**Hand-over after the visit: radio-controlled tracked orchard sprayer robot, air-blast type**

The customer builds orchard machinery and sells through farm dealers. Growers want to spray fruit trees without sitting in the mist. He plans 300 machines a year. His shop can take on one large dedicated tool; anything else must be simple and hand-fed.

**Spraying**
- 400 L of liquid, sprayed at 25 bar
- At least 50 minutes' spraying per fill with both sides open; each side must shut off separately
- Mist 5 m up and 5 m out to each side
- Petrol for two hours' spraying

**Driving**
- With a full tank, climb and hold on a slope of 1 in 3
- At least 1.1 m/s on level ground
- Cover 500 m in and out of the shed with the engine stopped
- Mean ground pressure, full, no more than 40 kPa
- At least 100 mm clear between the tracks

**Size**
- Ready to work: no more than 2.1 m long, 1.15 m wide (orchard gates) and 1.25 m high (branches)
- No more than 600 kg empty, for a light trailer

**Surroundings and safety**
- Rain, mud, and copper and sulphur sprays; electrics to IP54
- Moving machinery out of reach to ISO 13857
- Everything stops when the radio link is lost, or when someone presses a stop button on the machine

**Dealers**
- They have 48 V chargers, and the machine must use them
- They want to lift the spraying equipment off the carrier with a hoist and hand tools, to repair either alone
- Wheel bearings must be common stock sizes

The designer's answer:

**What the slope and the ridge ask**

The machine comes to 515 kg empty, so 916 kg with liquid and some petrol, or 8,990 N. I size for 20 degrees, a little over 1 in 3. Two cases govern:
- Slope: 8,990 × sin 20° = 3,070 N along the ground.
- Ridge: each track stands on one wheel, which then carries 4.5 kN.

**1. Two machines bolted together**

A single frame would be lighter, but the dealer could not lift the sprayer off. So a black carrier has a flat deck, and a red skid with tank, engine, pump and fan stands on it, held by four M8 studs. The tank is in front and the fan at the rear, blowing clear of tank and engine.

A hoist needs something to hold, above the skid's weight so that it can't tip over. So there is an eye on the canopy's post and a hole for a shackle in the fan's front disc, 437 mm apart. Without its tank the skid weighs an estimated 145 kg, centred about 310 mm behind the post's eye. The disc then carries 145 × 310 / 437 = 103 kg, or 1.0 kN. Above the hole that shears 2 × 13 × 5 = 130 mm² of steel, at 8 MPa. Slings to one hook also draw the two points together, by about 200 N with the hook 600 mm above the disc's hole. That bends the post, whose eye is 508 mm above its foot, at 200 × 508 / 1,800 = 56 MPa. Shorter slings pull harder, so they need a spreader bar.

**2. Electric tracks, petrol fan**

A hydrostatic drive from the engine would climb well, but could not move with the engine stopped. Each track therefore has a 48 V motor on a 40:1 planetary reducer. Four 12 V, 45 Ah blocks hold 2.2 kWh, and an engine-driven generator charges them.

- The nine-tooth sprocket moves the 72 mm pitch track 648 mm a turn, an effective radius of 103 mm.
- Lasting torque: 5.7 × 40 × 0.94 = 214 N m a side.
- Needed at 1 in 3: 8,990 × 0.316 × 0.103 / 2 = 146 N m, plus about 40 for rolling at an assumed 9 %.
- Holding at 20 degrees takes 158 N m. The 5 N m spring brakes give 5 × 40 = 200.
- At 117 rpm the track runs at 76 m/min, or 1.26 m/s.

Turning on the slope may need 350 N m; the peak is 428. This is an estimate to be tested.

**3. Tracks that stay tight and straight**

A 180 mm track on wheels spread over 780 mm gives 8,990 / (2 × 180 × 780) = 32 kPa.

- Ten road wheels run on sealed 6204 bearings. Their nuts clamp plate, collar and axle shoulder together, so tightening never loads the bearings. They are thin nuts with thread lock: full ones would bring the fifth wheels' axles out past the track's edge, with only 97 mm under the nuts.
- The fifth wheel hangs in plates whose forks embrace the idler axle. The idler can slide 50 mm for tensioning without moving that wheel.
- With the sprocket in front, forward pull runs round the idler: 2 × 428 / 0.103 = 8.3 kN at peak. The axle sees 4.15 kN × 18 mm = 75 N m, about 110 MPa at its tapped ends.
- On a ridge the fifth wheel also lifts the idler with 4.5 × 95 / 293 = 1.5 kN. Two 8 mm webs under each frame cap lead this into the side plates.
- The reducer's round journal carries one end of the sprocket shaft and a flange bearing the other. The hexagon carries only torque.

**4. A tank that uses the one large tool**

A 3 mm steel tank of about 3.7 m² would weigh 87 kg, and sprays would attack its seams. In 6 mm HDPE it weighs about 21 kg, so the large tool is a rotational mould. Nose, belly and sump bring it to about 400 L. The belly sits in the skid with 4 mm of play and takes the surge. The tabs only hold the tank down, and each of their upper bolts clamps a steel sleeve on its insert, so the preload pulls on no plastic.

**5. One engine, three speeds**

Driven straight from the crank at 3,600 rpm, the fan would need 4.5 × (3,600 / 2,314)³ = 17 kW. The engine gives 10.5. So two belts (90:140) turn the fan at 2,314 rpm, and one (63:200) turns the pump at 1,134. With belts at 95 % and the generator at 88 %, demand is (4.5 + 1.5) / 0.95 + 2 / 0.88 = 8.6 kW.

The 566 mm impeller blows on to a cone and out between two discs 100 mm apart, past twelve nozzles. These take 12 × 0.5 = 6 L/min. The agitator takes 9, and the rest of the pump's 30 returns to the tank. Two solenoid valves separate left from right.

**6. Fingers, belts and blades**

The fan belts run at 17 m/s beside the pump's hand controls. A sheet hood and an apron enclose them, with 6 mm cooling slots. The apron slides with the engine when belts are tightened, and the hood has slots to follow it. In the fan's throat stand wires 8 mm apart, and the blades turn 27 mm behind their front.

**7. Stopping, even when the controller fails**

The stop button drops the contactor and a force-guided relay. These cut the drivers and release the spring brakes to close. Its second contact stops engine, fan and spray. A lost link does the same through the board.

The tank's weight lies forward, so a hard stop downhill could lift the tail at an estimated 260 N m a side. The drivers limit braking current, and a tilt sensor keeps the speed under 0.5 m/s on slopes over 10 degrees. Spring brakes and rolling give 200 + 40 = 240, close to that estimate, so hard stops must be tested on the slope, full and roped; the tail may lift at any speed, but must fall back well short of tipping, or the speed limit must drop.

**Making 300 a year**

- Frames: laser-cut plate and sawn or bent tube, MIG welded, then powder coated. Slots and flat blanks need no dedicated tools.
- Wheel dishes: 6,000 a year justify a small press tool. The air cone is spun over a former.
- Axles, hubs and shafts: turned, with toleranced bearing seats.
- Bought: tracks, gearmotors, engine, generator, pump, clutch, valves, bearings, SPA-section belts and electrical units.
- Pressure hoses have swaged ends; suction and return hoses have clips. The skid's control leads run in one conduit to a seven-pole plug.

**Assembly and service**

1. Weld and coat the carrier; fit wheels, idlers and gearmotors.
2. Jack the battery pack in from below, then hang the electrical box.
3. Build the skid: fan, engine, apron, nozzles, pump, belts, hood, canopy.
4. Lower the skid on its studs, then the tank.
5. Lift the fuel tank in over its rail, add hoses and bumper; lever the tracks on.

The battery pack comes out downward with the tank in place, with the tracks on 200 mm ramps. Five bolts free the belt hood.

**Check against the brief**

| Target | Verdict |
|---|---|
| 400 L | About 400 brim-full, with no margin, so to be tested; moulded walls vary in thickness, so the mould must get some room to spare before it is ordered. There is no air space, so the lid is sealed and has a breather |
| 25 bar | Pump 25, valves 40 and hose 60 by rating; nozzles and tees to be tested |
| 50 minutes a fill | Met: 400 / 6 = 67 |
| Separate sides | Met |
| Mist 5 m up and out | To be tested |
| Two hours' petrol | 4.8 + 6.5 = 11.3 L against an estimated 8.6; to be tested. It needs both tanks and a change-over cock |
| 1 in 3, full | Drive and brakes suffice as drawn. With 85 kg of covers the climb takes (146 + 40) × 1,001 / 916 = 203 of the lasting 214 N m, so climbing and turning there, and the idler's supports at peak pull, are to be tested |
| 1.1 m/s | Met: 1.26 |
| 500 m, engine stopped | Estimated 0.11 kWh of 2.2, full and before losses; to be tested |
| 40 kPa | Met: 32 |
| 100 mm clear | Met: 120 at the reducers' screw heads, right beside the tracks (202 at the axis − 74 − 8); 135 farther in. The fifth wheels' axles end 75 + 12 = 87 from the track's middle, within its half width of 90. To be measured with a full tank |
| 2.1 × 1.15 × 1.25 m | 1.89 × 1.06 × 1.10 as drawn, canopy shut. Gateposts would hit the side fuel tank first, so a steel rail stands 25 mm outside it, with its ends in line with two deck joists; it must be tried against a post. Track covers have 1.15 − 1.06 = 0.09 m; width to be measured with them on |
| 600 kg | 515 as drawn; covers have 600 − 515 = 85, and must be weighed |
| Rain, mud, sprays; IP54 | To be tested |
| ISO 13857 | Missed at tracks and wheels, which run open; belts and fan designed to it, finger-probe test to come. Covers must shut off the tracks all round, save near the ground, where grass and the foot of a slope would catch them. That gap stays a risk, so signs and manual must keep people away while the machine drives |
| Stop by button and lost link | Provided; to be tested |
| 48 V charging | Met only for chargers that suit lead batteries and give no more than 11 A, to which the generator's charge is held too. The customer must say whether the dealers' do; if not, chargers or batteries must change. An XT90 plug for their lead must come with each machine, and isn't in the parts list yet |
| Sprayer lifts off | Provided; the skid's two lifting points must be proof-loaded. It takes two lifts, tank before skid, and is slow: the outlet elbow must come off, and its nut is inside the tank; tabs, hoses, conduit plug and ties, generator cable, float lead and fuel line must be undone too |
| Stock wheel bearings | Met: 6204 |
| One large tool | Met: the tank mould |

**Next**

1. Draw the track covers, which the model below doesn't have yet, and try them. How low they can reach, how mud gets out and how they come off for tensioning must be worked out.
2. Proof-load the lifting points, try the fuel tank's rail against a gatepost, and measure the height between the tracks with a full tank.
3. Make the hard-stop test.

All three hold up its release, and so do the table's other open tests, changes and questions.

design.py (build123d, millimetres) builds the pieces and their assembly, and ends with product, the parts list, where each made piece names the folder of its shop programs. Its other words: bodies: what moves as one, the first standing still; joins: how the copies of a body hold; joints: a tree, each at 0 in the pose drawn; stops: copies that meet at the end of a range; couples: gears, screws, belts and cables; rolls: how it runs on the floor; cables: drawn only; order: each copy with the way it comes from, and how far; show: about six seconds of the product at work; along: threaded on before the wire is fixed; carries: the load of its use; yearly: how many are made in a year; spec: the ratings, loads, sizes and flows of such a product; drives: what moves each axis; tools: tool points with their payload; tolerances: datums, sizes and fits that matter, by piece. Part 1 of 6:

FILE: design.py
"""Tracked orchard air-blast sprayer robot, 400 L. x runs to the rear from the middle road wheel; -y is its left side."""

import math
from functools import cache

from build123d import *


SIDES = (-1, 1)  # left, right
CLEAR = {3: 3.4, 4: 4.5, 5: 5.5, 6: 6.6, 8: 9, 10: 11, 12: 13.5}  # clearance holes
RIVET_NUT_D, RIVET_NUT_L = 11, 14  # M8 ribbed flush rivet nuts, drawn without the bulge that setting raises

# Track
TRACK_Y, TRACK_W, TRACK_LINKS = 385, 180, 40  # the stock size 180 x 72 x 40
TRACK_T, TRACK_CORD, TRACK_CARCASS, TRACK_EDGE, TRACK_BAND = 30, 3, 19, 7, 124
WINDOW_L, WINDOW_W, HORN_H = 44, 24, 22
TRACK_CROWNS = ((525, 216), (-450, 216))  # the stiff rubber arches over idler and sprocket

# Running gear
SPROCKET, SPROCKET_R, SPROCKET_TIP, SPROCKET_TEETH, SPROCKET_T = (-513, 202), 100, 120, 9, 20
IDLER, IDLER_R, IDLER_W, IDLER_RIM, IDLER_WEB = (588, 204), 100, 20, 8, 6
WHEEL_R, WHEEL_PITCH = 78, 195
WHEEL_SINK = 0.5  # the loaded wheels press into the rubber
WHEEL_Z = TRACK_T + WHEEL_R - WHEEL_SINK
WHEEL_XS = [k * WHEEL_PITCH for k in range(-2, 3)]
DISH_T, DISH_DEPTH, DISH_R, DISH_GAP = 4, 22, 8, 52
HUB_L, HUB_D, HUB_WAIST, HUB_BORE = 112, 60, 64, 42
DISH_HOLE = HUB_D + 0.4
WHEEL_BEARING, ROLLER_BEARING, FAN_BEARING = (20, 47, 14), (15, 32, 9), (25, 52, 15)  # 6204, 6002, 6205
SEAT_PRESS = 0.015  # N7 seats for the outer rings
AXLE_D, AXLE_THREAD, AXLE_END, SLEEVE_D, SLEEVE_PLAY = 20, 14, 12, 27, 0.2  # washer and thin nut keep the axles' ends within the track's width
AXLE_SHOULDER, AXLE_COLLAR = HUB_L / 2 + SLEEVE_PLAY, (14.5, 28)  # bore and outside; the nuts clamp plate, collar and shoulder, and leave the bearings free
PLATE_T, PLATE_SPAN, PLATE_TOP, LOBE_Z, NOTCH_Z = 5, 124, 217, 77, 150
PLATE_OUT = PLATE_SPAN / 2 + PLATE_T
INNER_T = 8  # the cross members bend the inner plate
ROCKER_IN = PLATE_SPAN / 2 + INNER_T
CAP_X, CAP_T = (-277, 365), 4
PIVOT, PIVOT_D = (295, 174), 25
ROLLER, ROLLER_D, ROLLER_W, ROLLER_OUT, BRACKET_IN = (-15, 284 + WHEEL_SINK), 64, 24, 42, 34
BRACKET_W, BRACKET_OVER = 44, 13  # it stands 9.5 aside of the track's horns
TENSION_X, TENSION_W, TENSION_H, TENSION_WALL, TENSION_TRAVEL = (160, 385), 50, 40, 4, 50
TENSION_Z = PLATE_TOP + TENSION_H / 2
WEB_T, WEB_H, WEB_SNIPE = 8, 24, 5  # webs under the cap lead the idler's load from the tension tube into the side plates
WEB_XS = (TENSION_X[0] + WEB_T / 2, CAP_X[1] - WEB_T / 2)
SLIDE_X, FORK_T, CHEEK_T, FORK_Z, NUT_PLATE_T = (225, 462), 15, 4, (212, 266), 16
FORK_SPAN, LOCK_XS = 2 * (ROCKER_IN - CHEEK_T - 1), (272, 361)

# Track drive; the flange bearing is a UCFC208, the motor has the 130 servo flange
FLANGE_D, FLANGE_PCD, FLANGE_HOLE, FLANGE_SPIGOT, FLANGE_SPIGOT_L, FLANGE_T, FLANGE_TURN = 145, 120, 14, 100, 10, 11, 15
FLANGE_FLOAT, STUD_HOLE = 1.5, 10.2  # the bearing finds its place on the shaft before its nuts are tightened
SHAFT_D, SHAFT_HEX, SHAFT_Y, SHAFT_COLLAR = 40, 24, (-45, 112), 50
PILOT_D, PILOT_L = 35, 18  # the reducer's round journal carries the shaft's inner end, and its hexagon only the torque
REDUCER_D, REDUCER_PCD, REDUCER_SPIGOT, REDUCER_T, REDUCER_L, REDUCER_RATIO = 176, 154, 80, 12, 116, 40
MOTOR_W, MOTOR_PCD, MOTOR_SPIGOT, MOTOR_SHAFT, MOTOR_L, BRAKE_L, ENCODER_L = 130, 145, 110, 22, 142, 32, 18
INNER_Y = TRACK_Y - ROCKER_IN
SLOT_ANGLE = FLANGE_TURN + 225  # the drive slides in between two bolts

# Chassis and deck
CROSS_XS, CROSS_W, CROSS_Z = (-388, -98, 230), 60, 180
RISER_W, BEAM_Y, BEAM_X, BEAM_H = 40, 260, (-604, 610), 60
DECK_X, DECK_Y, DECK_TOP, DECK_T, TUBE = (-696, 668), 470, 430, 2, 30
DECK_Z = DECK_TOP - DECK_T - TUBE / 2
BEAM_Z = DECK_Z - TUBE / 2 - BEAM_H / 2
LUG_XS, LUG_Y, LUG_T = (-442, 373), 414, 3
JOIST_XS = (-585, LUG_XS[0], -135, 185, LUG_XS[1], 590)
SKID_STUD_L = 38
RAIL, RAIL_Z, RAIL_FRONT, RAIL_BEND = 20, 561, -725, 50
RAIL_Y = DECK_Y - RAIL / 2
POST_XS, FUEL_POST_XS = (-404, 350), (-592, 180)
BUMPER_X, BUMPER_Y, BUMPER_D, BUMPER_BEND, BUMPER_POST_Y = -876, 428, 22, 60, 245
EAR_T, EAR_W, EAR_REACH = 8, 24, 16
BUMPER_BOLT_X = DECK_X[0] - EAR_REACH
BUMPER_ZS = (DECK_Z - EAR_T / 2, RAIL_Z - RAIL / 2 - 1.5 * EAR_T)
HOOP_D, HOOP_Y, HOOP_Z, HOOP_NOSE, HOOP_BEND, NOSE_PLATE_T, NOSE_SKIRT = 20, 300, (290, 615), (-800, 700), 40, 2, 45
HOOP_X = DECK_X[0] - HOOP_D / 2
HOOP_SLEEVE = (7, 10)  # bore and outside
HOOP_HOLE = HOOP_SLEEVE[1] + 0.2

# Batteries, 6-EVF-45 blocks
BATTERY, BATTERY_X = (223, 120, 170), sum(CROSS_XS[:2]) / 2
TRAY_T, TRAY_Y, TRAY_BOLT_Y, TIE_ROD_Y, TIE_ROD_L, CLAMP, CLAMP_T, PAD_FREE, PAD_T = 3, 264, 180, 125, 206, (36, 470), 6, 4, 3.4
BATTERY_YS = [s * TIE_ROD_Y + u * (BATTERY[1] / 2 + 5) for s in SIDES for u in SIDES]  # a pair on each tie rod
PACK_STRIP, BATTERY_SPACER = (480, 40, 5), (80, 20, 12)  # foam that takes up the blocks' scatter
TRAY_TOP = CROSS_Z - CROSS_W / 2
CHARGER_XS, CHARGER_H = (64, 186), 48
HARNESS_XS, HARNESS_Y, HARNESS_ZS = (-470, -190, -60), BEAM_Y - RISER_W / 2 - 4.5, (362, 371, 378)

# Electrical box
BOX_DEPTH, BOX_W, BOX_Z, BOX_T, BACK_T = 82, 660, (300, 598), 2, 4
BOX_BACK = HOOP_X - HOOP_D / 2
BOX_MID, BOX_H = sum(BOX_Z) / 2, BOX_Z[1] - BOX_Z[0]
BOX_BOLT_ZS = (345, 530)
PANEL_X, SOCKET_X = -759, -751
BOX_RIM, SEAL_FREE, SEAL_T, FRONT_LIP, FRONT_PLAY, FRONT_SCREW_IN, FRONT_SCREW_YS, FRONT_PILOT = 18, 5, 3.4, 16, 0.3, 10, (-180, 180), 3.3
BREAKER_Y, KEY_Y, STOP_Y, GAUGE_Y, ANTENNA_Y, TOGGLE_YS = -222, -150, -102, -294, 250, (-62, -36)
BREAKER_CUT, BREAKER_PITCH, STOP_D = (37, 47), 66, 22
TRAILER_Z, TRAILER_PITCH, TRAILER_HOLE = 455, 92, 40
SOCKETS = ((-1, 560), (-1, 338))  # side and height: charging and service sockets
SOCKET_CUT, SOCKET_PITCH = (14, 24), 38
LAMP_SOCKET_Z, LAMP_SOCKET_D, LAMP_SOCKET_PITCH, PILOT_LAMP, PILOT_LAMP_D = 490, 22, 46, (-772, -126), 12
UNITS = {"Motor driver": ((160, 100), ((-185, 430), (185, 430))), "Converter": ((80, 50), ((175, 525),)),
         "Contactor": ((76, 44), ((0, 365),)), "Fuse holder": ((86, 24), ((-160, 520),)), "Receiver": ((56, 30), ((103, 510),)),
         "Precharge resistor": ((56, 18), ((0, 331),)), "Main fuse": ((76, 48), ((-42, 420),)), "Stop relay": ((76, 34), ((42, 425),)),
         "Tilt sensor": ((56, 30), ((60, 562),)), "Socket fuses": ((80, 24), ((257, 505),))}  # footprint and places
FUSE_PITCH, STUD_H = 30, 20  # the main fuses are of the BF1 size
FUSE_STUDS = [(u * FUSE_PITCH / 2, v * FUSE_PITCH / 2) for u, v in ((1, -1), (1, 1), (-1, -1))]  # from the battery, to the breaker, to the generator
UNIT_EAR = 6
BOARD, BOARD_T, BOARD_R, BOARD_Z, BOARD_HOLE_IN, STANDOFF_H = (140, 84), 1.6, 3, 500, 5, 10
BOARD_PLUGS = {"supply": (48, 33), "bay": (44, -33), "contactor": (12.5, -33), "stop": (6, 33), "toggles": (-12, 33), "tilt": (-30, 33), "generator": (-48, 33), "left": (-8, -33), "receiver": (-27, -33), "right": (-47, -33)}
LEAD_Y, SUPPLY_Y, PHASE_Y, GLAND_Z, GLAND_D, GLAND_FLATS = 70, 120, 207, 342, 32, 36
GLAND_YS = (-PHASE_Y, -LEAD_Y, LEAD_Y, PHASE_Y)
INLET_D, INLET_IN, INLET_OUT, INLET_FLANGE, INLET_PLUG_L = 20, 17, 20, 4, 38  # the sockets and plugs of the battery's two leads

# Skid and tank
SKID_X, SKID_Y, SKID_CROSS_XS = (-680, 700), 386, (-665, 210, 265, 495, 685)
SKID_Z, SKID_TOP = DECK_TOP + TUBE / 2, DECK_TOP + TUBE
BAY_X, BAY_T = 250, 4
BAY_TOP = SKID_TOP + BAY_T
KEEPER_W, KEEPER_T, KEEPER_DROP = 30, 3, 6.5  # strips under the slots, which keep the bolts' square necks up in them
TANK_X, TANK_NOSE, TANK_Y, TANK_TOP, TANK_SHOULDER, TANK_WALL, TANK_EDGE = (-686, 245), -800, 445, 924, 185, 6, 12
TANK_KNEE, TANK_SEAM, TANK_COVE, NOSE_EDGE = 638, 727, 7, 16
BELLY_PLAY = 4  # the belly lies in the skid, which takes the liquid's surge
BELLY_X, BELLY_Y = (SKID_CROSS_XS[0] + TUBE / 2 + BELLY_PLAY, SKID_CROSS_XS[1] - TUBE / 2 - BELLY_PLAY), SKID_Y - TUBE - BELLY_PLAY
RIB_YS, RIB_W, RIB_DEPTH, RIB_TOP, RIB_EDGE = (-225, 0, 225), 50, 30, 870, 14  # sunk ribs keep the rear wall from bulging
TANK_PARTING, PARTING_BEAD, MOULD_SEAM, SEAM_STEP, BEAD_W = 737, 0.8, 507, 0.4, 3.2
INSERT_DIA, INSERT_L, INSERT_TAP = 12, 19, 13  # moulded in, and covered by the wall
SUMP_X, SUMP_Y, SUMP_Z, SUMP_PLAY, DRAIN_X, DIP_Y = (-110, 155), 195, 320, 10, 60, -110  # hangs through the deck
DRAIN_COCK, DRAIN_BRACKET_T = (BEAM_X[1] - 8, -195, 288), 4  # at the rear, beside the left track
FILLER_X, COLLAR_D, COLLAR_H, COLLAR_SLOPE, COLLAR_EDGE, FILLER_D = -290, 468, 12, 70, 7.5, 310
LID_D, LID_SCREW_PCD, LID_HINGE, LID_OPEN, LID_SKEW = 355, 334, (-186, 21), 180, 20  # locked, its hood stands askew to its arm
LID_TURN, LID_LUGS, LID_LUG_ARC, LID_RAMP, LID_PEG_R, LID_SEAL = 25, (60, 180, 300), 20, (30, 3), 45, (305, 321, 7)  # its bayonet and its foam seal
OUTLET, OUTLET_BOSS_D, OUTLET_BOSS_EDGE, PORT_D, G34 = (-70, 483), 66, 13, 27, 26.4
GASKET_FREE, GASKET_T, BARB_L = 2.5, 2, 24
RETURN_PORT, AGITATOR_PORT = (-110, 868), (-300, 510)
FLOAT_X, FLOAT_D, FLOAT_LEVEL = -10, 24, 46  # it stands in the sump beside the dip hose, and drops at 4 L
LIQUID_CENTRE = (-244, 0, 675)  # of the full tank
TAB_XS, TAB_Z, TAB_W, TAB_T, TAB_SLOT = (-624, 150), 486, 28, 3, (13, 7, 3)  # the slot's width, and its run downward and to each side
TAB_SLEEVE = (8.5, INSERT_DIA, TAB_T + 1)  # bore, outside and length; the bolt clamps it on the insert's face, and so pulls on no plastic
FUEL_X, FUEL_H, FUEL_W, FUEL_Z, FUEL_CAP_X, FUEL_COCK_X, FUEL_EAR_T, FUEL_BOLT = (-574, 162), 120, 60, 502, -205, -220, 3, 34
FUEL_Y = DECK_Y + 2 * FUEL_EAR_T + FUEL_W / 2
TANK_RAIL_XS, TANK_RAIL_Y, TANK_RAIL_WALL, RAIL_STAY_X = (JOIST_XS[0], JOIST_XS[3]), 552, 3, -280  # gateposts meet it 25 outside the fuel tank, and its ends push on joists

# Fan
FAN_Z, DISC_X, FRONT_DISC_T, DISC_T, DISC_GAP, DISC_R, DISC_RISE = 722, SKID_X[1], 5, 3, 100, 365, 16
DISC_KNEE, DISC_FOOT = -192, (200, -327)
REAR_DISC_X = DISC_X + FRONT_DISC_T + DISC_GAP
DRUM_R, DRUM_T, DRUM_END, LIP_R, RIM_W, GUARD_PCD = 288, 2, 990, 312, 12, 602
RIM_EDGE = 0.5
CONE_R, CONE_NOSE, CONE_T = 250, 70, 1.5
VANE_ANGLES, VANE_R, VANE_T, VANE_FOOT = (18.5, 60.5, 122), (310, 360), 2, 150
NOZZLE_R, NOZZLE_ANGLES, TEE_OFF, TEE_RUN, TEE_STEM = 325, [8 + 21 * k for k in range(6)], 20, 22, 21
TEE_NUT_H, NOZZLE_AXIS = 5, 24
G14, G14_STUB, UNION_SEAL, UNION_SEAT, UNION_SOCKET = 13.2, 11, (7, 11.4, 2), 1.6, (12, 28)  # flat-faced G1/4 swivel unions
FAN_BEARING_X, BEARING_TUBE_D, BEARING_TUBE_BORE = (672, 834), 70, 46  # over both bearings
TUBE_NOSE, CIRCLIP_GROOVE = 7, (55, 2.15)  # a DIN 472 ring and a shoulder locate the front bearing both ways; the rear one slides in its seat
BEARING_TUBE_X = (FAN_BEARING_X[0] - TUBE_NOSE, FAN_BEARING_X[1])
FAN_SHAFT_WAIST, FAN_SHAFT_END, KEY, KEYWAY_DEPTH = 30, 24, (8, 7, 22), 3.3
BOSS_D, IMPELLER_RIM_D, IMPELLER_RIM_T, IMPELLER_W, IMPELLER_WEB_T, IMPELLER_R = 54, 219, 3, 90, 5, DRUM_R - 5
BLADES, BLADE_T, BLADE_CAMBER, BLADE_CHORD, BLADE_PITCH = 8, 2, 240, 120, 32
IMPELLER_X = FAN_BEARING_X[1] + 42
THROAT_WIRE, THROAT_GAP = 2, 8  # ISO 13857 asks 20 behind such a gap, and the blades are 27 away

# Power bay
ENGINE = (492, 130, BAY_TOP + 133)
ENGINE_FEET, CYLINDER_TILT, CRANK_D, CRANK_END, GENERATOR_X, GENERATOR_PCD = (104, 196), 17, 25, 177, (95, 137), 170
ENGINE_FOOT_T, GENERATOR_R = 20, 100
CYLINDER_BORE, CYLINDER_WALL = 92, 8
MUFFLER_X, MUFFLER_Y, MUFFLER_Z, MUFFLER_BEVEL, TAILPIPE = (36, 158), (80, 255), (140, 288), 24, (92, 215)  # over its heat shield
SHIELD_T, SHIELD_GAP = 1, 11  # the engine's cooling air passes between can and shield
PUMP = (495, -135, 600)
PUMP_L, PUMP_FOOT, PUMP_FEET, PUMP_HEAD = 140, 62, (96, (-95, 30)), -181
STAND_T, STAND_TOP_W, STAND_W, STAND_Y, STAND_BOLT_YS = 4, 150, 230, (-240, -85), (-225, -110)  # at full take-up it ends short of the section valves
ENGINE_SLIDE, STAND_SLIDE = (-28, 15), (-12, 15)  # to the left the engine gives the belts slack enough to pass the rims
PUMP_BELT_X, FAN_BELT_XS = 640, (659, 674)  # a new belt passes flat between the engine's pulley and the fan's disc
ENGINE_PITCH_DS, PUMP_PITCH_D, FAN_PITCH_D = (63, 90), 200, 140
GROOVE_OVER, GROOVE_UNDER, GROOVE_W, GROOVE_ANGLE = 3, 11, 11, 17  # SPA section, ISO 4183
END_WASHER_D, END_WASHER_T = 34, 4
VALVES, VALVE_L, VALVE_YS = (558, -298, BAY_TOP), 86, (23, -12)  # the ports of the left and the right arc
FILTER, FILTER_BRACKET_Y, FILTER_BRACKET_T = (567, -322, 868), -279, 6
CANOPY_X, CANOPY_Y, CANOPY_Z, CANOPY_T, CANOPY_FLAP, CANOPY_OPEN = (310, 686), 195, 952, 2, 60, 70
KNOB_X, ARM_END, HINGE_Y, HINGE_PIN, HINGE_LEAF, HINGE_PITCH, KNUCKLE_R = 326, 345, 110, (692, CANOPY_Z + 10), 20, 36, 6.5
CABLE_HOLE, FUEL_HOLE, CABLE_HOLE_D = (330, -60), (330, 320), 30
EYE_D, EYE_T, EYE_R, EYE_H, DISC_EYE = 12, 6, 13, 20, (0, DISC_RISE + 346)  # for the hoist's shackles: an eye over the canopy's post, and a hole in the fan's disc
GUARD_TUBE_START, GUARD_TUBE_D, GUARD_TUBE_WALL, GUARD_TUBE_L = (-20, 472), 14, 2, 345  # it points at the fuel line's hole
TIE_XS, CONDUIT_D = (-666, -375, -127, 35, 256), 18
CONDUIT_Z = RAIL_Z + 22
ARC_TIE_ANGLE, ARC_TIE_REACH = 86, 8.6

# Belt guard: an apron on the engine's foot, and a hood that is bolted to it and to the fan's disc. Its openings follow ISO 13857
HOOD_T, HOOD_X, HOOD_FOOT, HOOD_GAP = 1.5, (620, DISC_X - 4), BAY_TOP + 5, 3
HOOD_YS, HOOD_TOP, HOOD_STEP = (-258, 190), 818, (3, 150)  # the step: side of the band, and distance along it
HOOD_CORNERS = ((HOOD_YS[0], HOOD_FOOT), (HOOD_YS[0], 653), (-93, HOOD_TOP), (40, HOOD_TOP), (HOOD_YS[1], 638), (HOOD_YS[1], HOOD_FOOT))
HOOD_TABS, HOOD_TAB, HOOD_SLOT, HOOD_SLIDE = ((1, 135), (3, 45), (4, 110)), 38, 8, (-3, ENGINE_SLIDE[1])  # the hood follows the engine as the belts are taken up
VENT_W, VENT_PITCH, VENT_BAR, VENT_ROWS = 6, 10, 24, 13
COVER_YS, COVER_ZS, COVER_FOOT, COVER_FLOAT = (PUMP[1] - 51, PUMP[1] + 41), (PUMP[2] - 39, PUMP[2] + 39), 28, 2  # the pump's take-up lies to the left
HOOD_STEP_X, COVER_X = ENGINE[0] + GENERATOR_X[1] + HOOD_GAP, PUMP[0] + PUMP_L / 2 + HOOD_GAP
APRON_X, APRON_EYE, TONGUE_W, TONGUE_OUT, TONGUE_TIP, TONGUE_RISE = 625, (210, 490), 28, 3, 14, 30  # it hangs by the eye to be coated
HOSE_RUN, HOSE_HOLE, LEAD_HOLE, LEAD_HOLE_D = (678, (-215, 225), 477), 20, (-52, 482), 11  # the right hose and the clutch's lead pass in grommets
CLINCH_NUT = (11, 4, 8.7, 0.9)  # M6: body and shank, across and long

X, Y, Z = Vector(1, 0, 0), Vector(0, 1, 0), Vector(0, 0, 1)
CUT = Mode.SUBTRACT


def at(x=0, y=0, z=0, axis=Z, toward=None):
    """A place whose z runs along axis and whose x runs toward."""
    axis = Vector(axis)
    return Location(Plane((x, y, z), x_dir=toward or (Y if abs(axis.X) > 0.9 else X), z_dir=axis))


def polar(r, angle):
    return r * math.cos(math.radians(angle)), r * math.sin(math.radians(angle))


def ring(d, count, first=0):
    """Points on a bolt circle."""
    return [polar(d / 2, first + 360 * k / count) for k in range(count)]


def outline(*corners):
    """A face through corners (u, v), or (u, v, radius) where they are rounded."""
    ends = []
    for before, here, after in zip(corners[-1:] + corners, corners, corners[1:] + corners[:1]):
        p = Vector(*here[:2])
        a, b = (Vector(*before[:2]) - p).normalized(), (Vector(*after[:2]) - p).normalized()
        r, half = here[2] if len(here) > 2 else 0, math.radians(a.get_angle(b)) / 2
        ends.append((p + a * (r / math.tan(half)), p + (a + b).normalized() * (r / math.sin(half) - r), p + b * (r / math.tan(half))) if r else (p,))
    return joined(ends)


def wrapped(*circles):
    """The face inside a band that is drawn anticlockwise round circles (u, v, radius)."""
    ways = [math.atan2(b[1] - a[1], b[0] - a[0]) + math.asin((a[2] - b[2]) / math.dist(a[:2], b[:2])) for a, b in zip(circles, circles[1:] + circles[:1])]
    ends = []
    for (u, v, r), first, last in zip(circles, ways[-1:] + ways, ways):
        turns = (first, first + (last - first) % math.tau / 2, last) if r else (0,)
        ends.append([Vector(u + r * math.sin(t), v - r * math.cos(t)) for t in turns])
    return joined(ends)


def joined(ends):
    """Points and three-point arcs, joined by lines into a face that looks up."""
    edges = []
    for here, after in zip(ends, ends[1:] + ends[:1]):
        edges += [Edge.make_three_point_arc(*here)] if len(here) == 3 else []
        edges += [Edge.make_line(here[-1], after[0])] if (after[0] - here[-1]).length > 1e-6 else []
    face = Face(Wire(edges))
    return face if face.normal_at().Z > 0 else -face


def folded(thickness, radius, *points):
    """The section of a bent sheet: points lie on one face, and the metal is to their left."""
    ways = [(Vector(*b) - Vector(*a)).normalized() for a, b in zip(points, points[1:])]
    near, far = [], []
    for p, a, b in zip(points, ways[:1] + ways, ways + ways[-1:]):
        q, turn = Vector(*p) + Z.cross(a + b) * (thickness / (1 + a.dot(b))), a.cross(b).Z
        bend = abs(turn) > 1e-6
        near.append((*p, bend * (radius + thickness * (turn > 0))))
        far.append((q.X, q.Y, bend * (radius + thickness * (turn < 0))))
    return outline(*near, *far[::-1])


def oblong(w, h, r=0):
    return outline(*((u * w / 2, v * h / 2, r) for u, v in ((-1, -1), (1, -1), (1, 1), (-1, 1))))


def slot(a, b, width):
    return wrapped((*a, width / 2), (*b, width / 2))


def prism(face, start, end, plane=Plane.XY, mode=Mode.ADD):
    """Extrudes a sketch between two heights over a plane."""
    extrude(plane.offset(min(start, end)) * face, abs(end - start), dir=plane.z_dir, mode=mode)


def block(xs, ys, zs, r=0, mode=Mode.ADD):
    """A block between two x, two y and two z, with all edges rounded by r."""
    with BuildPart(mode=Mode.PRIVATE) as box:
        with Locations((xs[0], ys[0], zs[0])):
            Box(xs[1] - xs[0], ys[1] - ys[0], zs[1] - zs[0], align=Align.MIN)
        if r:
            fillet(box.edges(), r)
    add(box.part, mode=mode)


def rod(start, way, d, length, mode=Mode.ADD):
    with Locations(Location(Plane(start, z_dir=way))):
        Cylinder(d / 2, length, align=(Align.CENTER, Align.CENTER, Align.MIN), mode=mode)


def hexagon(start, way, across, length, mode=Mode.ADD):
    prism(outline(*ring(across / math.cos(math.pi / 6), 6)), 0, length, Plane(at(*start, way)), mode)


def holes(points, d, start, end, plane=Plane.XY):
    """Holes between two heights over a plane."""
    with Locations(*[plane.location * Pos(*p, (start + end) / 2) for p in points]):
        Cylinder(d / 2, end - start, mode=CUT)


def turn(profile, start=(0, 0, 0), way=Z, mode=Mode.ADD):
    """Revolves a profile of (radius, height) corners."""
    revolve(at(*start, way) * (Plane.XZ * outline(*profile)), Axis(start, way), mode=mode)


def turned(profile):
    with BuildPart() as piece:
        turn(profile)
    return piece.part


def box_tube(w, h, wall, length):
    """Rectangular hollow section along z, about its middle."""
    prism(oblong(w, h, 1.5 * wall), -length / 2, length / 2)
    prism(oblong(w - 2 * wall, h - 2 * wall, 0.5 * wall), -length / 2, length / 2, mode=CUT)


def mitre(z, way):
    """Cuts a tube at 45 degrees through its axis at z; its +x side stays the longer."""
    prism(outline((-TUBE, z - way * TUBE), (TUBE, z + way * TUBE), (-TUBE, z + way * TUBE)), -TUBE, TUBE, Plane.XZ, CUT)


def bent_tube(path, radius, d, wall, square=False):
    with BuildPart() as piece:
        with BuildLine() as line:
            FilletPolyline(*path, radius=radius)
        with BuildSketch(Plane(at(*path[0], (Vector(path[1]) - Vector(path[0])).normalized()))):
            if square:
                RectangleRounded(d, d, 1.5 * wall)
                RectangleRounded(d - 2 * wall, d - 2 * wall, 0.5 * wall, mode=CUT)
            else:
                Circle(d / 2)
                Circle(d / 2 - wall, mode=CUT)
        sweep(path=line.wire())
    return piece.part


def both_ends(half):
    """The profile of a piece that is the same at both ends, from its upper half."""
    return half + [(r, -z, *rest) for r, z, *rest in half[::-1]]


# Standard parts

NUTS = {4: (7, 3.2, 5), 5: (8, 4.7, 6.2), 6: (10, 5.2, 7), 8: (13, 6.8, 9.2), 10: (16, 8.4, 11.4), 12: (18, 10.8, 14.4), 14: (21, 12.8, 17), 16: (24, 14.8, 0), 20: (30, 18, 0)}  # flats, height, height with insert
BOLT_HEADS = {6: 4, 8: 5.3, 10: 6.4, 12: 7.5, 16: 10}
FLANGE_HEADS = {6: (14.2, 1.1, 6.6)}  # flange, its rim, and the head's height
ROUND_HEADS = {3: (5.6, 2.4), 4: (8, 3.1), 4.2: (8, 3.4), 5: (9.5, 2.75)}
CUP_HEADS = {8: (18, 4.8, 3), 10: (22, 5.8, 3.8)}  # head, its height, and the neck's
WASHERS = {5: (5.3, 10, 1), 6: (6.4, 12, 1.6), 8: (8.4, 16, 1.6), 10: (10.5, 20, 2), 12: (13, 37, 3), 14: (15, 28, 2.5)}  # the M12 is the wide series
HEAVY_WASHER = (8.4, 21, 4)
INNER_RINGS = {WHEEL_BEARING: 28.6, ROLLER_BEARING: 20.4, FAN_BEARING: 33.6}


def hex_head(flats, height):
    edge = flats * 0.062
    hexagon((0, 0, 0), Z, flats, height)
    turn([(0, 0), (flats / 2 - 0.1, 0), (flats * 0.6, edge * 1.3), (flats * 0.6, height - edge * 1.3), (flats / 2 - 0.1, height), (0, height)], mode=Mode.INTERSECT)


def shank(d, length):
    turn([(0, 0), (d / 2, 0), (d / 2, 0.6 - length), (d / 2 - 0.6, -length), (0, -length)])


@cache
def make_bolt(d, length):
    with BuildPart() as piece:
        hex_head(NUTS[d][0], BOLT_HEADS[d])
        shank(d, length)
    return piece.part


@cache
def make_flange_bolt(d, length):
    """DIN 6921."""
    flange, rim, height = FLANGE_HEADS[d]
    with BuildPart() as piece:
        hex_head(NUTS[d][0], height)
        turn([(0, 0), (flange / 2, 0), (flange / 2, rim), (0, height / 2)])
        shank(d, length)
    return piece.part


@cache
def make_cap_screw(d, length):
    head = {6: 10, 8: 13, 10: 16}[d]
    with BuildPart() as piece:
        turn([(0, 0), (head / 2, 0), (head / 2, 0.9 * d), (head / 2 - 0.1 * d, d), (0, d)])
        hexagon((0, 0, d), -Z, d - 2 + (d == 6), 0.55 * d, CUT)
        shank(d, length)
    return piece.part


@cache
def make_pan_screw(d, length):
    head, height = ROUND_HEADS[d]
    with BuildPart() as piece:
        turn([(0, 0), (head / 2, 0), (head / 2, 0.4 * height), (0.3 * head, height), (0, height)])
        hexagon((0, 0, height), -Z, 0.6 * d, 0.6 * height, CUT)
        shank(d, length)
    return piece.part


@cache
def make_stud(d, length):
    with BuildPart() as piece:
        shank(d, length)
    return piece.part


@cache
def make_nut(d, height=None):
    with BuildPart() as piece:
        hex_head(NUTS[d][0], height or NUTS[d][1])
        holes([(0, 0)], d, 0, 20)
    return piece.part


@cache
def make_lock_nut(d):
    flats, height, top = NUTS[d]
    with BuildPart() as piece:
        hex_head(flats, height)
        turn([(0, height), (0.47 * flats, height), (0.4 * flats, top), (0, top)])
        holes([(0, 0)], d, 0, top)
    return piece.part


@cache
def make_back_nut(d, flats, height):
    with BuildPart() as piece:
        hex_head(flats, height)
        holes([(0, 0)], d, 0, height)
    return piece.part


@cache
def make_cup_bolt(d, length):
    """ISO 8678. Its square neck keeps it from turning where no spanner reaches its head."""
    head, height, neck = CUP_HEADS[d]
    with BuildPart() as piece:
        turn([(0, 0), (head / 2, 0), (head / 2, 0.2 * height), (0.3 * head, height, head / 2), (0, height)])
        prism(oblong(d + 0.3, d + 0.3, 0.6), -neck, 0)
        shank(d, length)
    return piece.part


@cache
def make_ring(bore, outside, height):
    return turned([(bore / 2, 0), (outside / 2, 0), (outside / 2, height), (bore / 2, height)])


def make_washer(d):
    return make_ring(*WASHERS[d])


def make_inner_ring(bearing):
    return make_ring(bearing[0], INNER_RINGS[bearing], bearing[2])


@cache
def make_outer_ring(bearing):
    """Outer ring, with its balls and seals."""
    seal, r, w = INNER_RINGS[bearing] / 2 + 0.1, bearing[1] / 2, bearing[2]
    return turned([(seal, 0.3), (r - 3, 0.3), (r - 3, 0), (r, 0), (r, w), (r - 3, w), (r - 3, w - 0.3), (seal, w - 0.3)])


@cache
def make_rivet_nut():
    return turned([(4, 0), (RIVET_NUT_D / 2, 0), (RIVET_NUT_D / 2, 0.5 - RIVET_NUT_L), (5, -RIVET_NUT_L), (4, -RIVET_NUT_L)])


@cache
def make_clinch_nut():
    d, height, neck, depth = CLINCH_NUT
    return turned([(3, -depth), (neck / 2, -depth), (neck / 2, 0), (d / 2, 0), (d / 2, height), (3, height)])


@cache
def make_key():
    w, h, length = KEY
    with BuildPart() as piece:
        prism(slot(((w - length) / 2, 0), ((length - w) / 2, 0), w), 0, h)
    return piece.part


# Running gear. Plates are drawn in x and z as they stand on the robot, and flat about y = 0.

def track_loop(offset):
    wheels = [*((x, WHEEL_Z + WHEEL_SINK, WHEEL_R) for x in (WHEEL_XS[0], WHEEL_XS[-1])), (*IDLER, IDLER_R), *((*c, IDLER_R) for c in TRACK_CROWNS), (*SPROCKET, SPROCKET_R)]
    return wrapped(*((x, z, r + offset) for x, z, r in wheels))


def link_places(phase):
    """A place at each link on the track's inner face, with z outward; link 0 lies in the sprocket's front gap."""
    cord, places = track_loop(TRACK_CORD).outer_wire(), []
    first = cord.param_at_point((SPROCKET[0] - SPROCKET_R - TRACK_CORD, SPROCKET[1], 0))
    for k in range(TRACK_LINKS):
        share = (first + (k + phase) / TRACK_LINKS) % 1
        p, out = cord.position_at(share), cord.tangent_at(share).cross(Z)
        out = out if out.dot(p - Vector(0, SPROCKET[1])) > 0 else -out
        p -= out * TRACK_CORD
        places.append(at(p.X, 0, p.Y, (out.X, 0, out.Y), (out.Y, 0, -out.X)))
    return places


@cache
def make_track():
    """Rubber on steel cords and cross bars, with tread lugs, guide horns and windows for the sprocket."""
    half, sunk = TRACK_W / 2, TRACK_CARCASS - 5
    with BuildPart() as link:
        with BuildSketch(Plane.XY.offset(sunk)):
            Polygon((-25, half - 0.5), (-25, 60), (-12, 52), (-2, 13), (36, 13), (25, 58), (25, half - 0.5), align=None)
        extrude(amount=TRACK_T + 1 - sunk, taper=20)
        prism(outline((-14, 3), (-6, -HORN_H, 3), (6, -HORN_H, 3), (14, 3)), -WINDOW_W / 2 - 1, 1.5 - DISH_GAP / 2, Plane.XZ)
        mirror(about=Plane.XZ)
    with BuildPart() as piece:
        prism(track_loop(TRACK_CARCASS), -half, half, Plane.XZ)
        prism(track_loop(0), -half, half, Plane.XZ, CUT)
        for s in SIDES:
            prism(track_loop(TRACK_EDGE), s * TRACK_BAND / 2, s * half, Plane.XZ, CUT)
        with Locations(*link_places(0.5)):
            block((-WINDOW_L / 2, WINDOW_L / 2), (-WINDOW_W / 2, WINDOW_W / 2), (-5, TRACK_T), mode=CUT)
        with Locations(*link_places(0)):
            add(link.part)
        prism(track_loop(TRACK_T), -TRACK_W, TRACK_W, Plane.XZ, Mode.INTERSECT)
    return piece.part


def on_sprocket(points):
    return [(SPROCKET[0] + u, SPROCKET[1] + v) for u, v in points]


PLATE_HOLES = [(x - 39, 140) for x in WHEEL_XS]


def side_plate(t, nose, seat, mouth, bolt_circle, bolt_hole):
    sx, sz = SPROCKET
    lobes = [c for x in WHEEL_XS[:4] for c in ((x - 52, LOBE_Z, 30), (x + 52, LOBE_Z, 30), (x + WHEEL_PITCH / 2, NOTCH_Z, 18))]
    with BuildPart() as piece:
        prism(outline((sx, sz), (WHEEL_XS[0], WHEEL_Z), (WHEEL_XS[0], LOBE_Z), *lobes[1:-1], (PIVOT[0] - 8, NOTCH_Z - 6), (TENSION_X[1] - 3, 192, 8), (TENSION_X[1] - 3, PLATE_TOP, 15), (sx, PLATE_TOP)), -t / 2, t / 2, Plane.XZ)
        prism(wrapped((sx, sz, nose), (WHEEL_XS[0] - 14, LOBE_Z + 30, 30), (WHEEL_XS[0] + 10, LOBE_Z, 0), (CAP_X[0], PLATE_TOP, 0)), -t / 2, t / 2, Plane.XZ)
        for x in WHEEL_XS[:4]:
            prism(slot((x, WHEEL_Z - 0.25), (x, 0), AXLE_THREAD + 0.5), -t, t, Plane.XZ, CUT)
        prism(slot(SPROCKET, *on_sprocket([polar(2 * nose, SLOT_ANGLE)]), mouth), -t, t, Plane.XZ, CUT)
        for points, d in (([SPROCKET], seat), (on_sprocket(ring(bolt_circle, 4, FLANGE_TURN)), bolt_hole), ([PIVOT], CLEAR[12]),
                          ([(CROSS_XS[1], 171), (-397, 227)], 16), (PLATE_HOLES[:4], max(7, t))):
            holes(points, d, -t, t, Plane.XZ)
    return piece.part


@cache
def make_outer_plate():
    return side_plate(PLATE_T, FLANGE_D / 2, FLANGE_SPIGOT + 2 * FLANGE_FLOAT, SHAFT_D + 2, FLANGE_PCD, STUD_HOLE)


@cache
def make_inner_plate():
    return side_plate(INNER_T, REDUCER_D / 2 + 3, REDUCER_SPIGOT + 0.4, SHAFT_D + 6, REDUCER_PCD, CLEAR[10])


@cache
def make_frame_cap():
    with BuildPart() as piece:
        prism(oblong(CAP_X[1] - CAP_X[0], PLATE_SPAN), -CAP_T, 0)
    return piece.part


@cache
def make_cap_web():
    """Drawn down from the cap; its sniped corners pass the cap's seams."""
    half = PLATE_SPAN / 2
    with BuildPart() as piece:
        prism(outline((-half, -WEB_H), (half, -WEB_H), (half, -WEB_SNIPE), (half - WEB_SNIPE, 0), (WEB_SNIPE - half, 0), (-half, -WEB_SNIPE)), -WEB_T / 2, WEB_T / 2)
    return piece.part


@cache
def make_rocker_plate():
    """Carries the fifth wheel; its fork lies on the idler's axle and lets that slide."""
    (px, pz), (ix, iz), wx = PIVOT, IDLER, WHEEL_XS[-1]
    with BuildPart() as piece:
        prism(outline((px - 25, pz + 22, 22), (px - 25, pz - 26, 20), (px + 20, pz - 30, 14), (wx - 42, LOBE_Z, 25), (wx + 30, LOBE_Z, 40), (ix + 32, iz - 28, 6), (ix + 32, iz + 34, 6)), -PLATE_T / 2, PLATE_T / 2, Plane.XZ)
        prism(slot((ix - TENSION_TRAVEL - 1, iz), (ix + 60, iz), AXLE_D + 0.6), -PLATE_T, PLATE_T, Plane.XZ, CUT)
        prism(slot((wx, WHEEL_Z - 0.25), (wx, 0), AXLE_THREAD + 0.5), -PLATE_T, PLATE_T, Plane.XZ, CUT)
        holes([PIVOT], CLEAR[12], -PLATE_T, PLATE_T, Plane.XZ)
        holes(PLATE_HOLES[4:], 7, -PLATE_T, PLATE_T, Plane.XZ)
    return piece.part


END_TAP = 28  # depth of the M12 threads in pivot pin and idler axle
IDLER_AXLE_L = 2 * (ROCKER_IN + PLATE_T) + 1


def tapped_pin(d, length):
    return turned(both_ends([(0, length / 2 - END_TAP), (6, length / 2 - END_TAP), (6, length / 2), (d / 2 - 1, length / 2), (d / 2, length / 2 - 1)]))


@cache
def make_pivot_pin():
    return tapped_pin(PIVOT_D, PLATE_SPAN)


@cache
def make_idler_axle():
    return tapped_pin(AXLE_D, IDLER_AXLE_L)


def axle_outside(span):
    end, thread = span / 2 + AXLE_END, AXLE_THREAD / 2
    return [(thread - 1.5, end), (thread, end - 1.5), (thread, AXLE_SHOULDER), (AXLE_D / 2 - 0.5, AXLE_SHOULDER), (AXLE_D / 2, AXLE_SHOULDER - 0.5)]


@cache
def make_wheel_axle():
    return turned(both_ends([(0, ROCKER_IN + AXLE_END), *axle_outside(2 * ROCKER_IN)]))


@cache
def make_rocker_axle():
    return turned(both_ends([(0, ROCKER_IN + PLATE_T + AXLE_END), *axle_outside(2 * (ROCKER_IN + PLATE_T))]))


def make_axle_collar():
    return make_ring(*AXLE_COLLAR, PLATE_SPAN / 2 - AXLE_SHOULDER)


def make_rocker_sleeve():
    return make_ring(*AXLE_COLLAR, ROCKER_IN - AXLE_SHOULDER)


def make_axle_sleeve():
    """Keeps the idler in the middle of its fork."""
    return make_ring(AXLE_D + 1, SLEEVE_D, (FORK_SPAN - HUB_L) / 2 - SLEEVE_PLAY)


def bearing_seat(bearing, end, bore, press=SEAT_PRESS, deeper=0):
    """A seat with its lead-in, from the mouth inward to the bore behind its shoulder."""
    r, floor = (bearing[1] - press) / 2, end - bearing[2] - deeper
    return [(r + 0.5, end), (r, end - 0.5), (r, floor), (bore / 2, floor)]


HUB_OUTSIDE = [(HUB_D / 2 - 1, HUB_L / 2), (HUB_D / 2, HUB_L / 2 - 1), (HUB_D / 2, DISH_GAP / 2), (HUB_WAIST / 2, DISH_GAP / 2)]
HUB_INSIDE = bearing_seat(WHEEL_BEARING, HUB_L / 2, HUB_BORE)


@cache
def make_wheel_hub():
    return turned(both_ends(HUB_INSIDE[::-1] + HUB_OUTSIDE))


@cache
def make_wheel_dish():
    with BuildPart() as piece:
        revolve(Plane.XZ * folded(DISH_T, DISH_R, (DISH_HOLE / 2, 0), (WHEEL_R, 0), (WHEEL_R, DISH_DEPTH)), Axis.Z)
    return piece.part


@cache
def make_idler_web():
    with BuildPart() as piece:
        rod((0, 0, -IDLER_WEB / 2), Z, 2 * (IDLER_R - IDLER_RIM) - 0.4, IDLER_WEB)
        holes([(0, 0)], HUB_WAIST + 0.4, -IDLER_WEB, IDLER_WEB)
        holes(ring(128, 6, 10), 40, -IDLER_WEB, IDLER_WEB)
    return piece.part


def make_idler_rim():
    return make_ring(2 * (IDLER_R - IDLER_RIM), 2 * IDLER_R, IDLER_W)


@cache
def make_fork_cheek():
    with BuildPart() as piece:
        prism(wrapped((SLIDE_X[1], FORK_Z[1], 0), (SLIDE_X[1], FORK_Z[0], 0), (*IDLER, 24)), -CHEEK_T / 2, CHEEK_T / 2, Plane.XZ)
        holes([IDLER], AXLE_D + 0.3, -CHEEK_T, CHEEK_T, Plane.XZ)
    return piece.part


@cache
def make_fork_back():
    with BuildPart() as piece:
        prism(oblong(FORK_SPAN, FORK_Z[1] - FORK_Z[0] - 6), 0, FORK_T)
    return piece.part


SLIDE_W, SLIDE_H = 40, 30  # bright flat bar; its play of 2 clears the tube's seam and coat


@cache
def make_tension_slide():
    with BuildPart() as piece:
        prism(oblong(SLIDE_W, SLIDE_H), 0, SLIDE_X[1] - SLIDE_X[0])
    return piece.part


@cache
def make_tension_tube():
    """The lock bolts pass its +x wall; the other tube is the same piece turned over."""
    with BuildPart() as piece:
        box_tube(TENSION_W, TENSION_H, TENSION_WALL, TENSION_X[1] - TENSION_X[0])
        holes([(0, x - sum(TENSION_X) / 2) for x in LOCK_XS], CLEAR[12], 0, TENSION_W, Plane.YZ)
    return piece.part


@cache
def make_nut_plate():
    with BuildPart() as piece:
        prism(oblong(TENSION_W, TENSION_H, 4), 0, NUT_PLATE_T)
        holes([(0, 0)], 16, 0, NUT_PLATE_T)
    return piece.part


STUB_D, STUB_COLLAR, STUB_END = ROLLER_BEARING[0], 20, 18
ROLLER_WASHER = (10.5, 25, 4)
STUB_SEAT = ROLLER_OUT + ROLLER_W + 0.2
STUB_OUTSIDE = [(4, STUB_SEAT + STUB_END), (5, STUB_SEAT + STUB_END - 1), (5, STUB_SEAT), (STUB_D / 2 - 0.5, STUB_SEAT), (STUB_D / 2, STUB_SEAT - 0.5), (STUB_D / 2, ROLLER_OUT), (STUB_COLLAR / 2, ROLLER_OUT)]
STUB_FOOT = [(STUB_COLLAR / 2, BRACKET_IN + PLATE_T), (STUB_D / 2, BRACKET_IN + PLATE_T), (STUB_D / 2, BRACKET_IN + 2), (STUB_D / 2 - 1, BRACKET_IN + 1)]
ROLLER_OUTSIDE = [(ROLLER_D / 2 - 1.5, ROLLER_W / 2), (ROLLER_D / 2, ROLLER_W / 2 - 1.5)]
ROLLER_INSIDE = bearing_seat(ROLLER_BEARING, ROLLER_W / 2, 28)


@cache
def make_roller_bracket():
    height = ROLLER[1] - PLATE_TOP
    with BuildPart() as piece:
        prism(folded(PLATE_T, PLATE_T, (BRACKET_IN, height + BRACKET_OVER), (BRACKET_IN, 0), (PLATE_OUT - 2, 0)), -BRACKET_W / 2, BRACKET_W / 2, Plane.YZ)
        fillet(piece.edges().filter_by(Axis.Y).group_by(Axis.Z)[-1], BRACKET_W / 2 - 2)
        rod((0, 0, height), Y, STUB_D + 0.3, PLATE_SPAN, CUT)
    return piece.part


@cache
def make_roller_stub():
    return turned([(0, STUB_OUTSIDE[0][1]), *STUB_OUTSIDE, *STUB_FOOT, (0, STUB_FOOT[-1][1])])


@cache
def make_carrier_roller():
    return turned(both_ends(ROLLER_INSIDE[::-1] + ROLLER_OUTSIDE))

@cache
def make_sprocket():
    """The track's cross bars lie on the root circle, and the teeth stand in its windows."""
    with BuildPart() as piece:
        rod((0, 0, -SPROCKET_T / 2), Z, 2 * SPROCKET_R, SPROCKET_T)
        with BuildSketch():
            with PolarLocations(0, SPROCKET_TEETH):
                add(outline((SPROCKET_R - 6, -20), (SPROCKET_TIP, -9, 5), (SPROCKET_TIP, 9, 5), (SPROCKET_R - 6, 20)))
        extrude(amount=SPROCKET_T / 2, both=True)
        fillet([e for e in piece.edges().filter_by(Axis.Z) if abs(math.hypot(e.center().X, e.center().Y) - SPROCKET_R) < 0.01], 3)
        holes([(0, 0)], SHAFT_D + 4.4, -SPROCKET_T, SPROCKET_T)
        holes(ring(130, 5), 36, -SPROCKET_T, SPROCKET_T)
    return piece.part


SHAFT_OUTSIDE = [(SHAFT_D / 2 - 1, SHAFT_Y[1]), (SHAFT_D / 2, SHAFT_Y[1] - 1), (SHAFT_D / 2, 25), (SHAFT_D / 2 + 2, 23), (SHAFT_D / 2 + 2, -SPROCKET_T / 2), (SHAFT_COLLAR / 2, -SPROCKET_T / 2)]
SHAFT_FOOT = [(SHAFT_COLLAR / 2, SHAFT_Y[0] + 1), (SHAFT_COLLAR / 2 - 1, SHAFT_Y[0])]
SHAFT_INSIDE = [(PILOT_D / 2 + 1, SHAFT_Y[0]), (PILOT_D / 2, SHAFT_Y[0] + 1), (PILOT_D / 2, SHAFT_Y[0] + PILOT_L), (SHAFT_HEX / 2, SHAFT_Y[0] + PILOT_L)]
SHAFT_SOCKET = SHAFT_HEX + 0.1


@cache
def make_sprocket_shaft():
    with BuildPart() as piece:
        turn([(0, SHAFT_Y[1]), *SHAFT_OUTSIDE, *SHAFT_FOOT, *SHAFT_INSIDE[:-1], (0, SHAFT_Y[0] + PILOT_L)])
        hexagon((0, 0, SHAFT_Y[0]), Z, SHAFT_SOCKET, SHAFT_Y[1] - SHAFT_Y[0], CUT)
    return piece.part


SET_SCREW_Z, INSERT_D = 37, 54


@cache
def make_flange_housing():
    with BuildPart() as piece:
        turn([(33, -FLANGE_SPIGOT_L), (FLANGE_SPIGOT / 2 - 1, -FLANGE_SPIGOT_L), (FLANGE_SPIGOT / 2, 1 - FLANGE_SPIGOT_L), (FLANGE_SPIGOT / 2, 0), (FLANGE_D / 2, 0), (FLANGE_D / 2, FLANGE_T, 3), (49, FLANGE_T), (47, 27, 3), (38, 27), (38, 24), (33, 24)])
        turn([(52, FLANGE_T), (53, FLANGE_T - 2.5), (FLANGE_D / 2 - 6, FLANGE_T - 2.5), (FLANGE_D / 2 - 5, FLANGE_T)], mode=CUT)  # sunk between rim and bosses
        for p in ring(FLANGE_PCD, 4):
            rod((*p, 0), Z, 23, FLANGE_T)
        holes(ring(FLANGE_PCD, 4), FLANGE_HOLE, 0, FLANGE_T)
        way = Vector(*polar(1, 45), 0.5).normalized()
        turn([(0, 0), (4.5, 0), (4.5, 9), (2.5, 10), (2.5, 14), (3.2, 16), (2, 18), (0, 18)], (*polar(43, 45), 19), way)  # grease nipple
    return piece.part


@cache
def make_flange_insert():
    with BuildPart() as piece:
        turn([(SHAFT_D / 2, -6), (INSERT_D / 2, -6), (INSERT_D / 2, 0), (32.9, 0), (32.9, 22), (INSERT_D / 2, 22), (INSERT_D / 2, 42), (INSERT_D / 2 - 1, 43), (SHAFT_D / 2, 43)])
        for angle in (0, 120):
            rod((0, 0, SET_SCREW_Z), (*polar(1, angle), 0), 8, INSERT_D, CUT)
    return piece.part


# The gearmotor is drawn along z from the reducer's flange; the motor lies toward -z

ADAPTER_T, MOTOR_FLANGE_T = 18, 12


def motor_square():
    return oblong(MOTOR_W, MOTOR_W, 18)


@cache
def make_reducer_case():
    with BuildPart() as piece:
        turn([(0, PLATE_T), (REDUCER_SPIGOT / 2 - 1, PLATE_T), (REDUCER_SPIGOT / 2, PLATE_T - 1), (REDUCER_SPIGOT / 2, 0), (REDUCER_D / 2, 0), (REDUCER_D / 2, -REDUCER_T), (62, -REDUCER_T), (62, -REDUCER_L), (0, -REDUCER_L)])
        prism(motor_square(), -REDUCER_L, ADAPTER_T - REDUCER_L)
        turn([(0, PLATE_T), (17.6, PLATE_T), (17.6, -26), (50, -26), (50, -80), (21.1, -80), (21.1, 4 - REDUCER_L), (MOTOR_SPIGOT / 2 + 0.05, 4 - REDUCER_L), (MOTOR_SPIGOT / 2 + 0.05, -REDUCER_L), (0, -REDUCER_L)], mode=CUT)
        holes(ring(REDUCER_PCD, 4, FLANGE_TURN) + ring(REDUCER_PCD, 4, -FLANGE_TURN), CLEAR[10], -REDUCER_T, 0)
        holes(ring(MOTOR_PCD, 4, 45), 8, -REDUCER_L, ADAPTER_T - REDUCER_L)
    return piece.part


@cache
def make_reducer_output():
    """Planet carrier, with the journal and the hexagon that carry and drive the sprocket's shaft."""
    r, end = PILOT_D / 2 - 0.01, ROCKER_IN + SHAFT_Y[0] + PILOT_L - 1
    with BuildPart() as piece:
        turn([(0, end), (r - 1, end), (r, end - 1), (r, -26.2), (48, -26.2), (48, -79.8), (12.2, -79.8), (12.2, -50.8), (0, -50.8)])
        hexagon((0, 0, end), Z, SHAFT_HEX, 54)
    return piece.part


def motor_shaft(mode):
    """The 22 shaft with its key."""
    rod((0, 0, -REDUCER_L), Z, MOTOR_SHAFT, 32, mode)
    block((0, MOTOR_SHAFT / 2 + 2.5), (-3, 3), (4 - REDUCER_L, 32 - REDUCER_L), mode=mode)


@cache
def make_reducer_input():
    """Clamp hub and sun pinion."""
    with BuildPart() as piece:
        turn([(0, 4 - REDUCER_L), (21, 4 - REDUCER_L), (21, -80), (12, -80), (12, -51), (0, -51)])
        motor_shaft(CUT)
    return piece.part


MOTOR_TAIL = -REDUCER_L - MOTOR_L
MOTOR_SOCKET = (0, MOTOR_W / 2 + 16, MOTOR_TAIL + 48)
PLUG_THREAD, PLUG_H, PLUG_REACH = 40, 38, 48
STATOR_Z, STATOR_D, ROTOR_D = (MOTOR_TAIL + 30, -REDUCER_L - 32), 112, 68


@cache
def make_motor_case():
    with BuildPart() as piece:
        prism(motor_square(), -REDUCER_L - MOTOR_FLANGE_T, -REDUCER_L)
        rod((0, 0, -REDUCER_L), Z, MOTOR_SPIGOT, 3.5)
        rod((0, 0, MOTOR_TAIL), Z, 124, MOTOR_L)
        with PolarLocations(0, 4):
            with GridLocations(0, 12, 1, 7):
                block((40, MOTOR_W / 2), (-3.5, 3.5), (MOTOR_TAIL, -REDUCER_L - 1))
        block((-26, 26), (40, MOTOR_W / 2 + 16), (MOTOR_TAIL + 20, MOTOR_TAIL + 76), 4)  # terminal box
        rod(MOTOR_SOCKET, Y, PLUG_THREAD, 14)
        holes([(0, 0)], STATOR_D, MOTOR_TAIL + 14, -REDUCER_L - 16)
        holes([(0, 0)], 25.2, MOTOR_TAIL, 0)
        holes(ring(MOTOR_PCD, 4, 45), CLEAR[8], -REDUCER_L - MOTOR_FLANGE_T, -REDUCER_L)
    return piece.part


@cache
def make_motor_plug():
    """Keyed M40 angle plug; the three phases leave along +x."""
    r = PLUG_THREAD / 2
    with BuildPart() as piece:
        turn([(r, 2), (r + 3, 2), (r + 3, 20), (r - 1, 21), (r - 1, PLUG_H + 16, 8), (0, PLUG_H + 16), (0, 14), (r, 14)])
        rod((0, 0, PLUG_H), X, 28, PLUG_REACH)
    return piece.part


@cache
def make_motor_stator():
    (a, b), r = STATOR_Z, ROTOR_D / 2 + 0.6
    return turned([(r, a), (r + 3, a), (r + 3, a - 13, 4), (52, a - 13, 4), (52, a), (STATOR_D / 2, a), (STATOR_D / 2, b), (52, b), (52, b + 13, 4), (r + 3, b + 13, 4), (r + 3, b), (r, b)])


@cache
def make_motor_rotor():
    """Shaft, magnet drum, brake disc and encoder magnet."""
    with BuildPart() as piece:
        rod((0, 0, MOTOR_TAIL - BRAKE_L - 4), Z, 25, MOTOR_L + BRAKE_L + 4)
        rod((0, 0, STATOR_Z[0]), Z, ROTOR_D, STATOR_Z[1] - STATOR_Z[0])
        rod((0, 0, MOTOR_TAIL - 8), Z, 84, 7.5)
        motor_shaft(Mode.ADD)
    return piece.part


@cache
def make_motor_brake():
    """With the stirrup of its hand release along +x. That stands upright behind the box, has no latch, and springs shut when it is let go; it is drawn shut"""
    with BuildPart() as piece:
        turn([(44, 0), (56, 0), (56, -BRAKE_L, 3), (14, -BRAKE_L), (14, -8.5), (44, -8.5)])
        prism(folded(3, 6, (-6, 58), (66, 58), (66, -58), (-6, -58)), -22, -10)
        for s in SIDES:
            rod((0, s * 50, -16), Y * s, 8, 13)
        turn([(0, 0), (4, 0), (4, 50), (7, 52), (7, 84, 4), (0, 84)], (67, 0, -16), X)
    return piece.part


@cache
def make_motor_encoder():
    return turned([(20, 0), (30, 0), (30, -ENCODER_L, 4), (0, -ENCODER_L), (0, -6), (20, -6)])
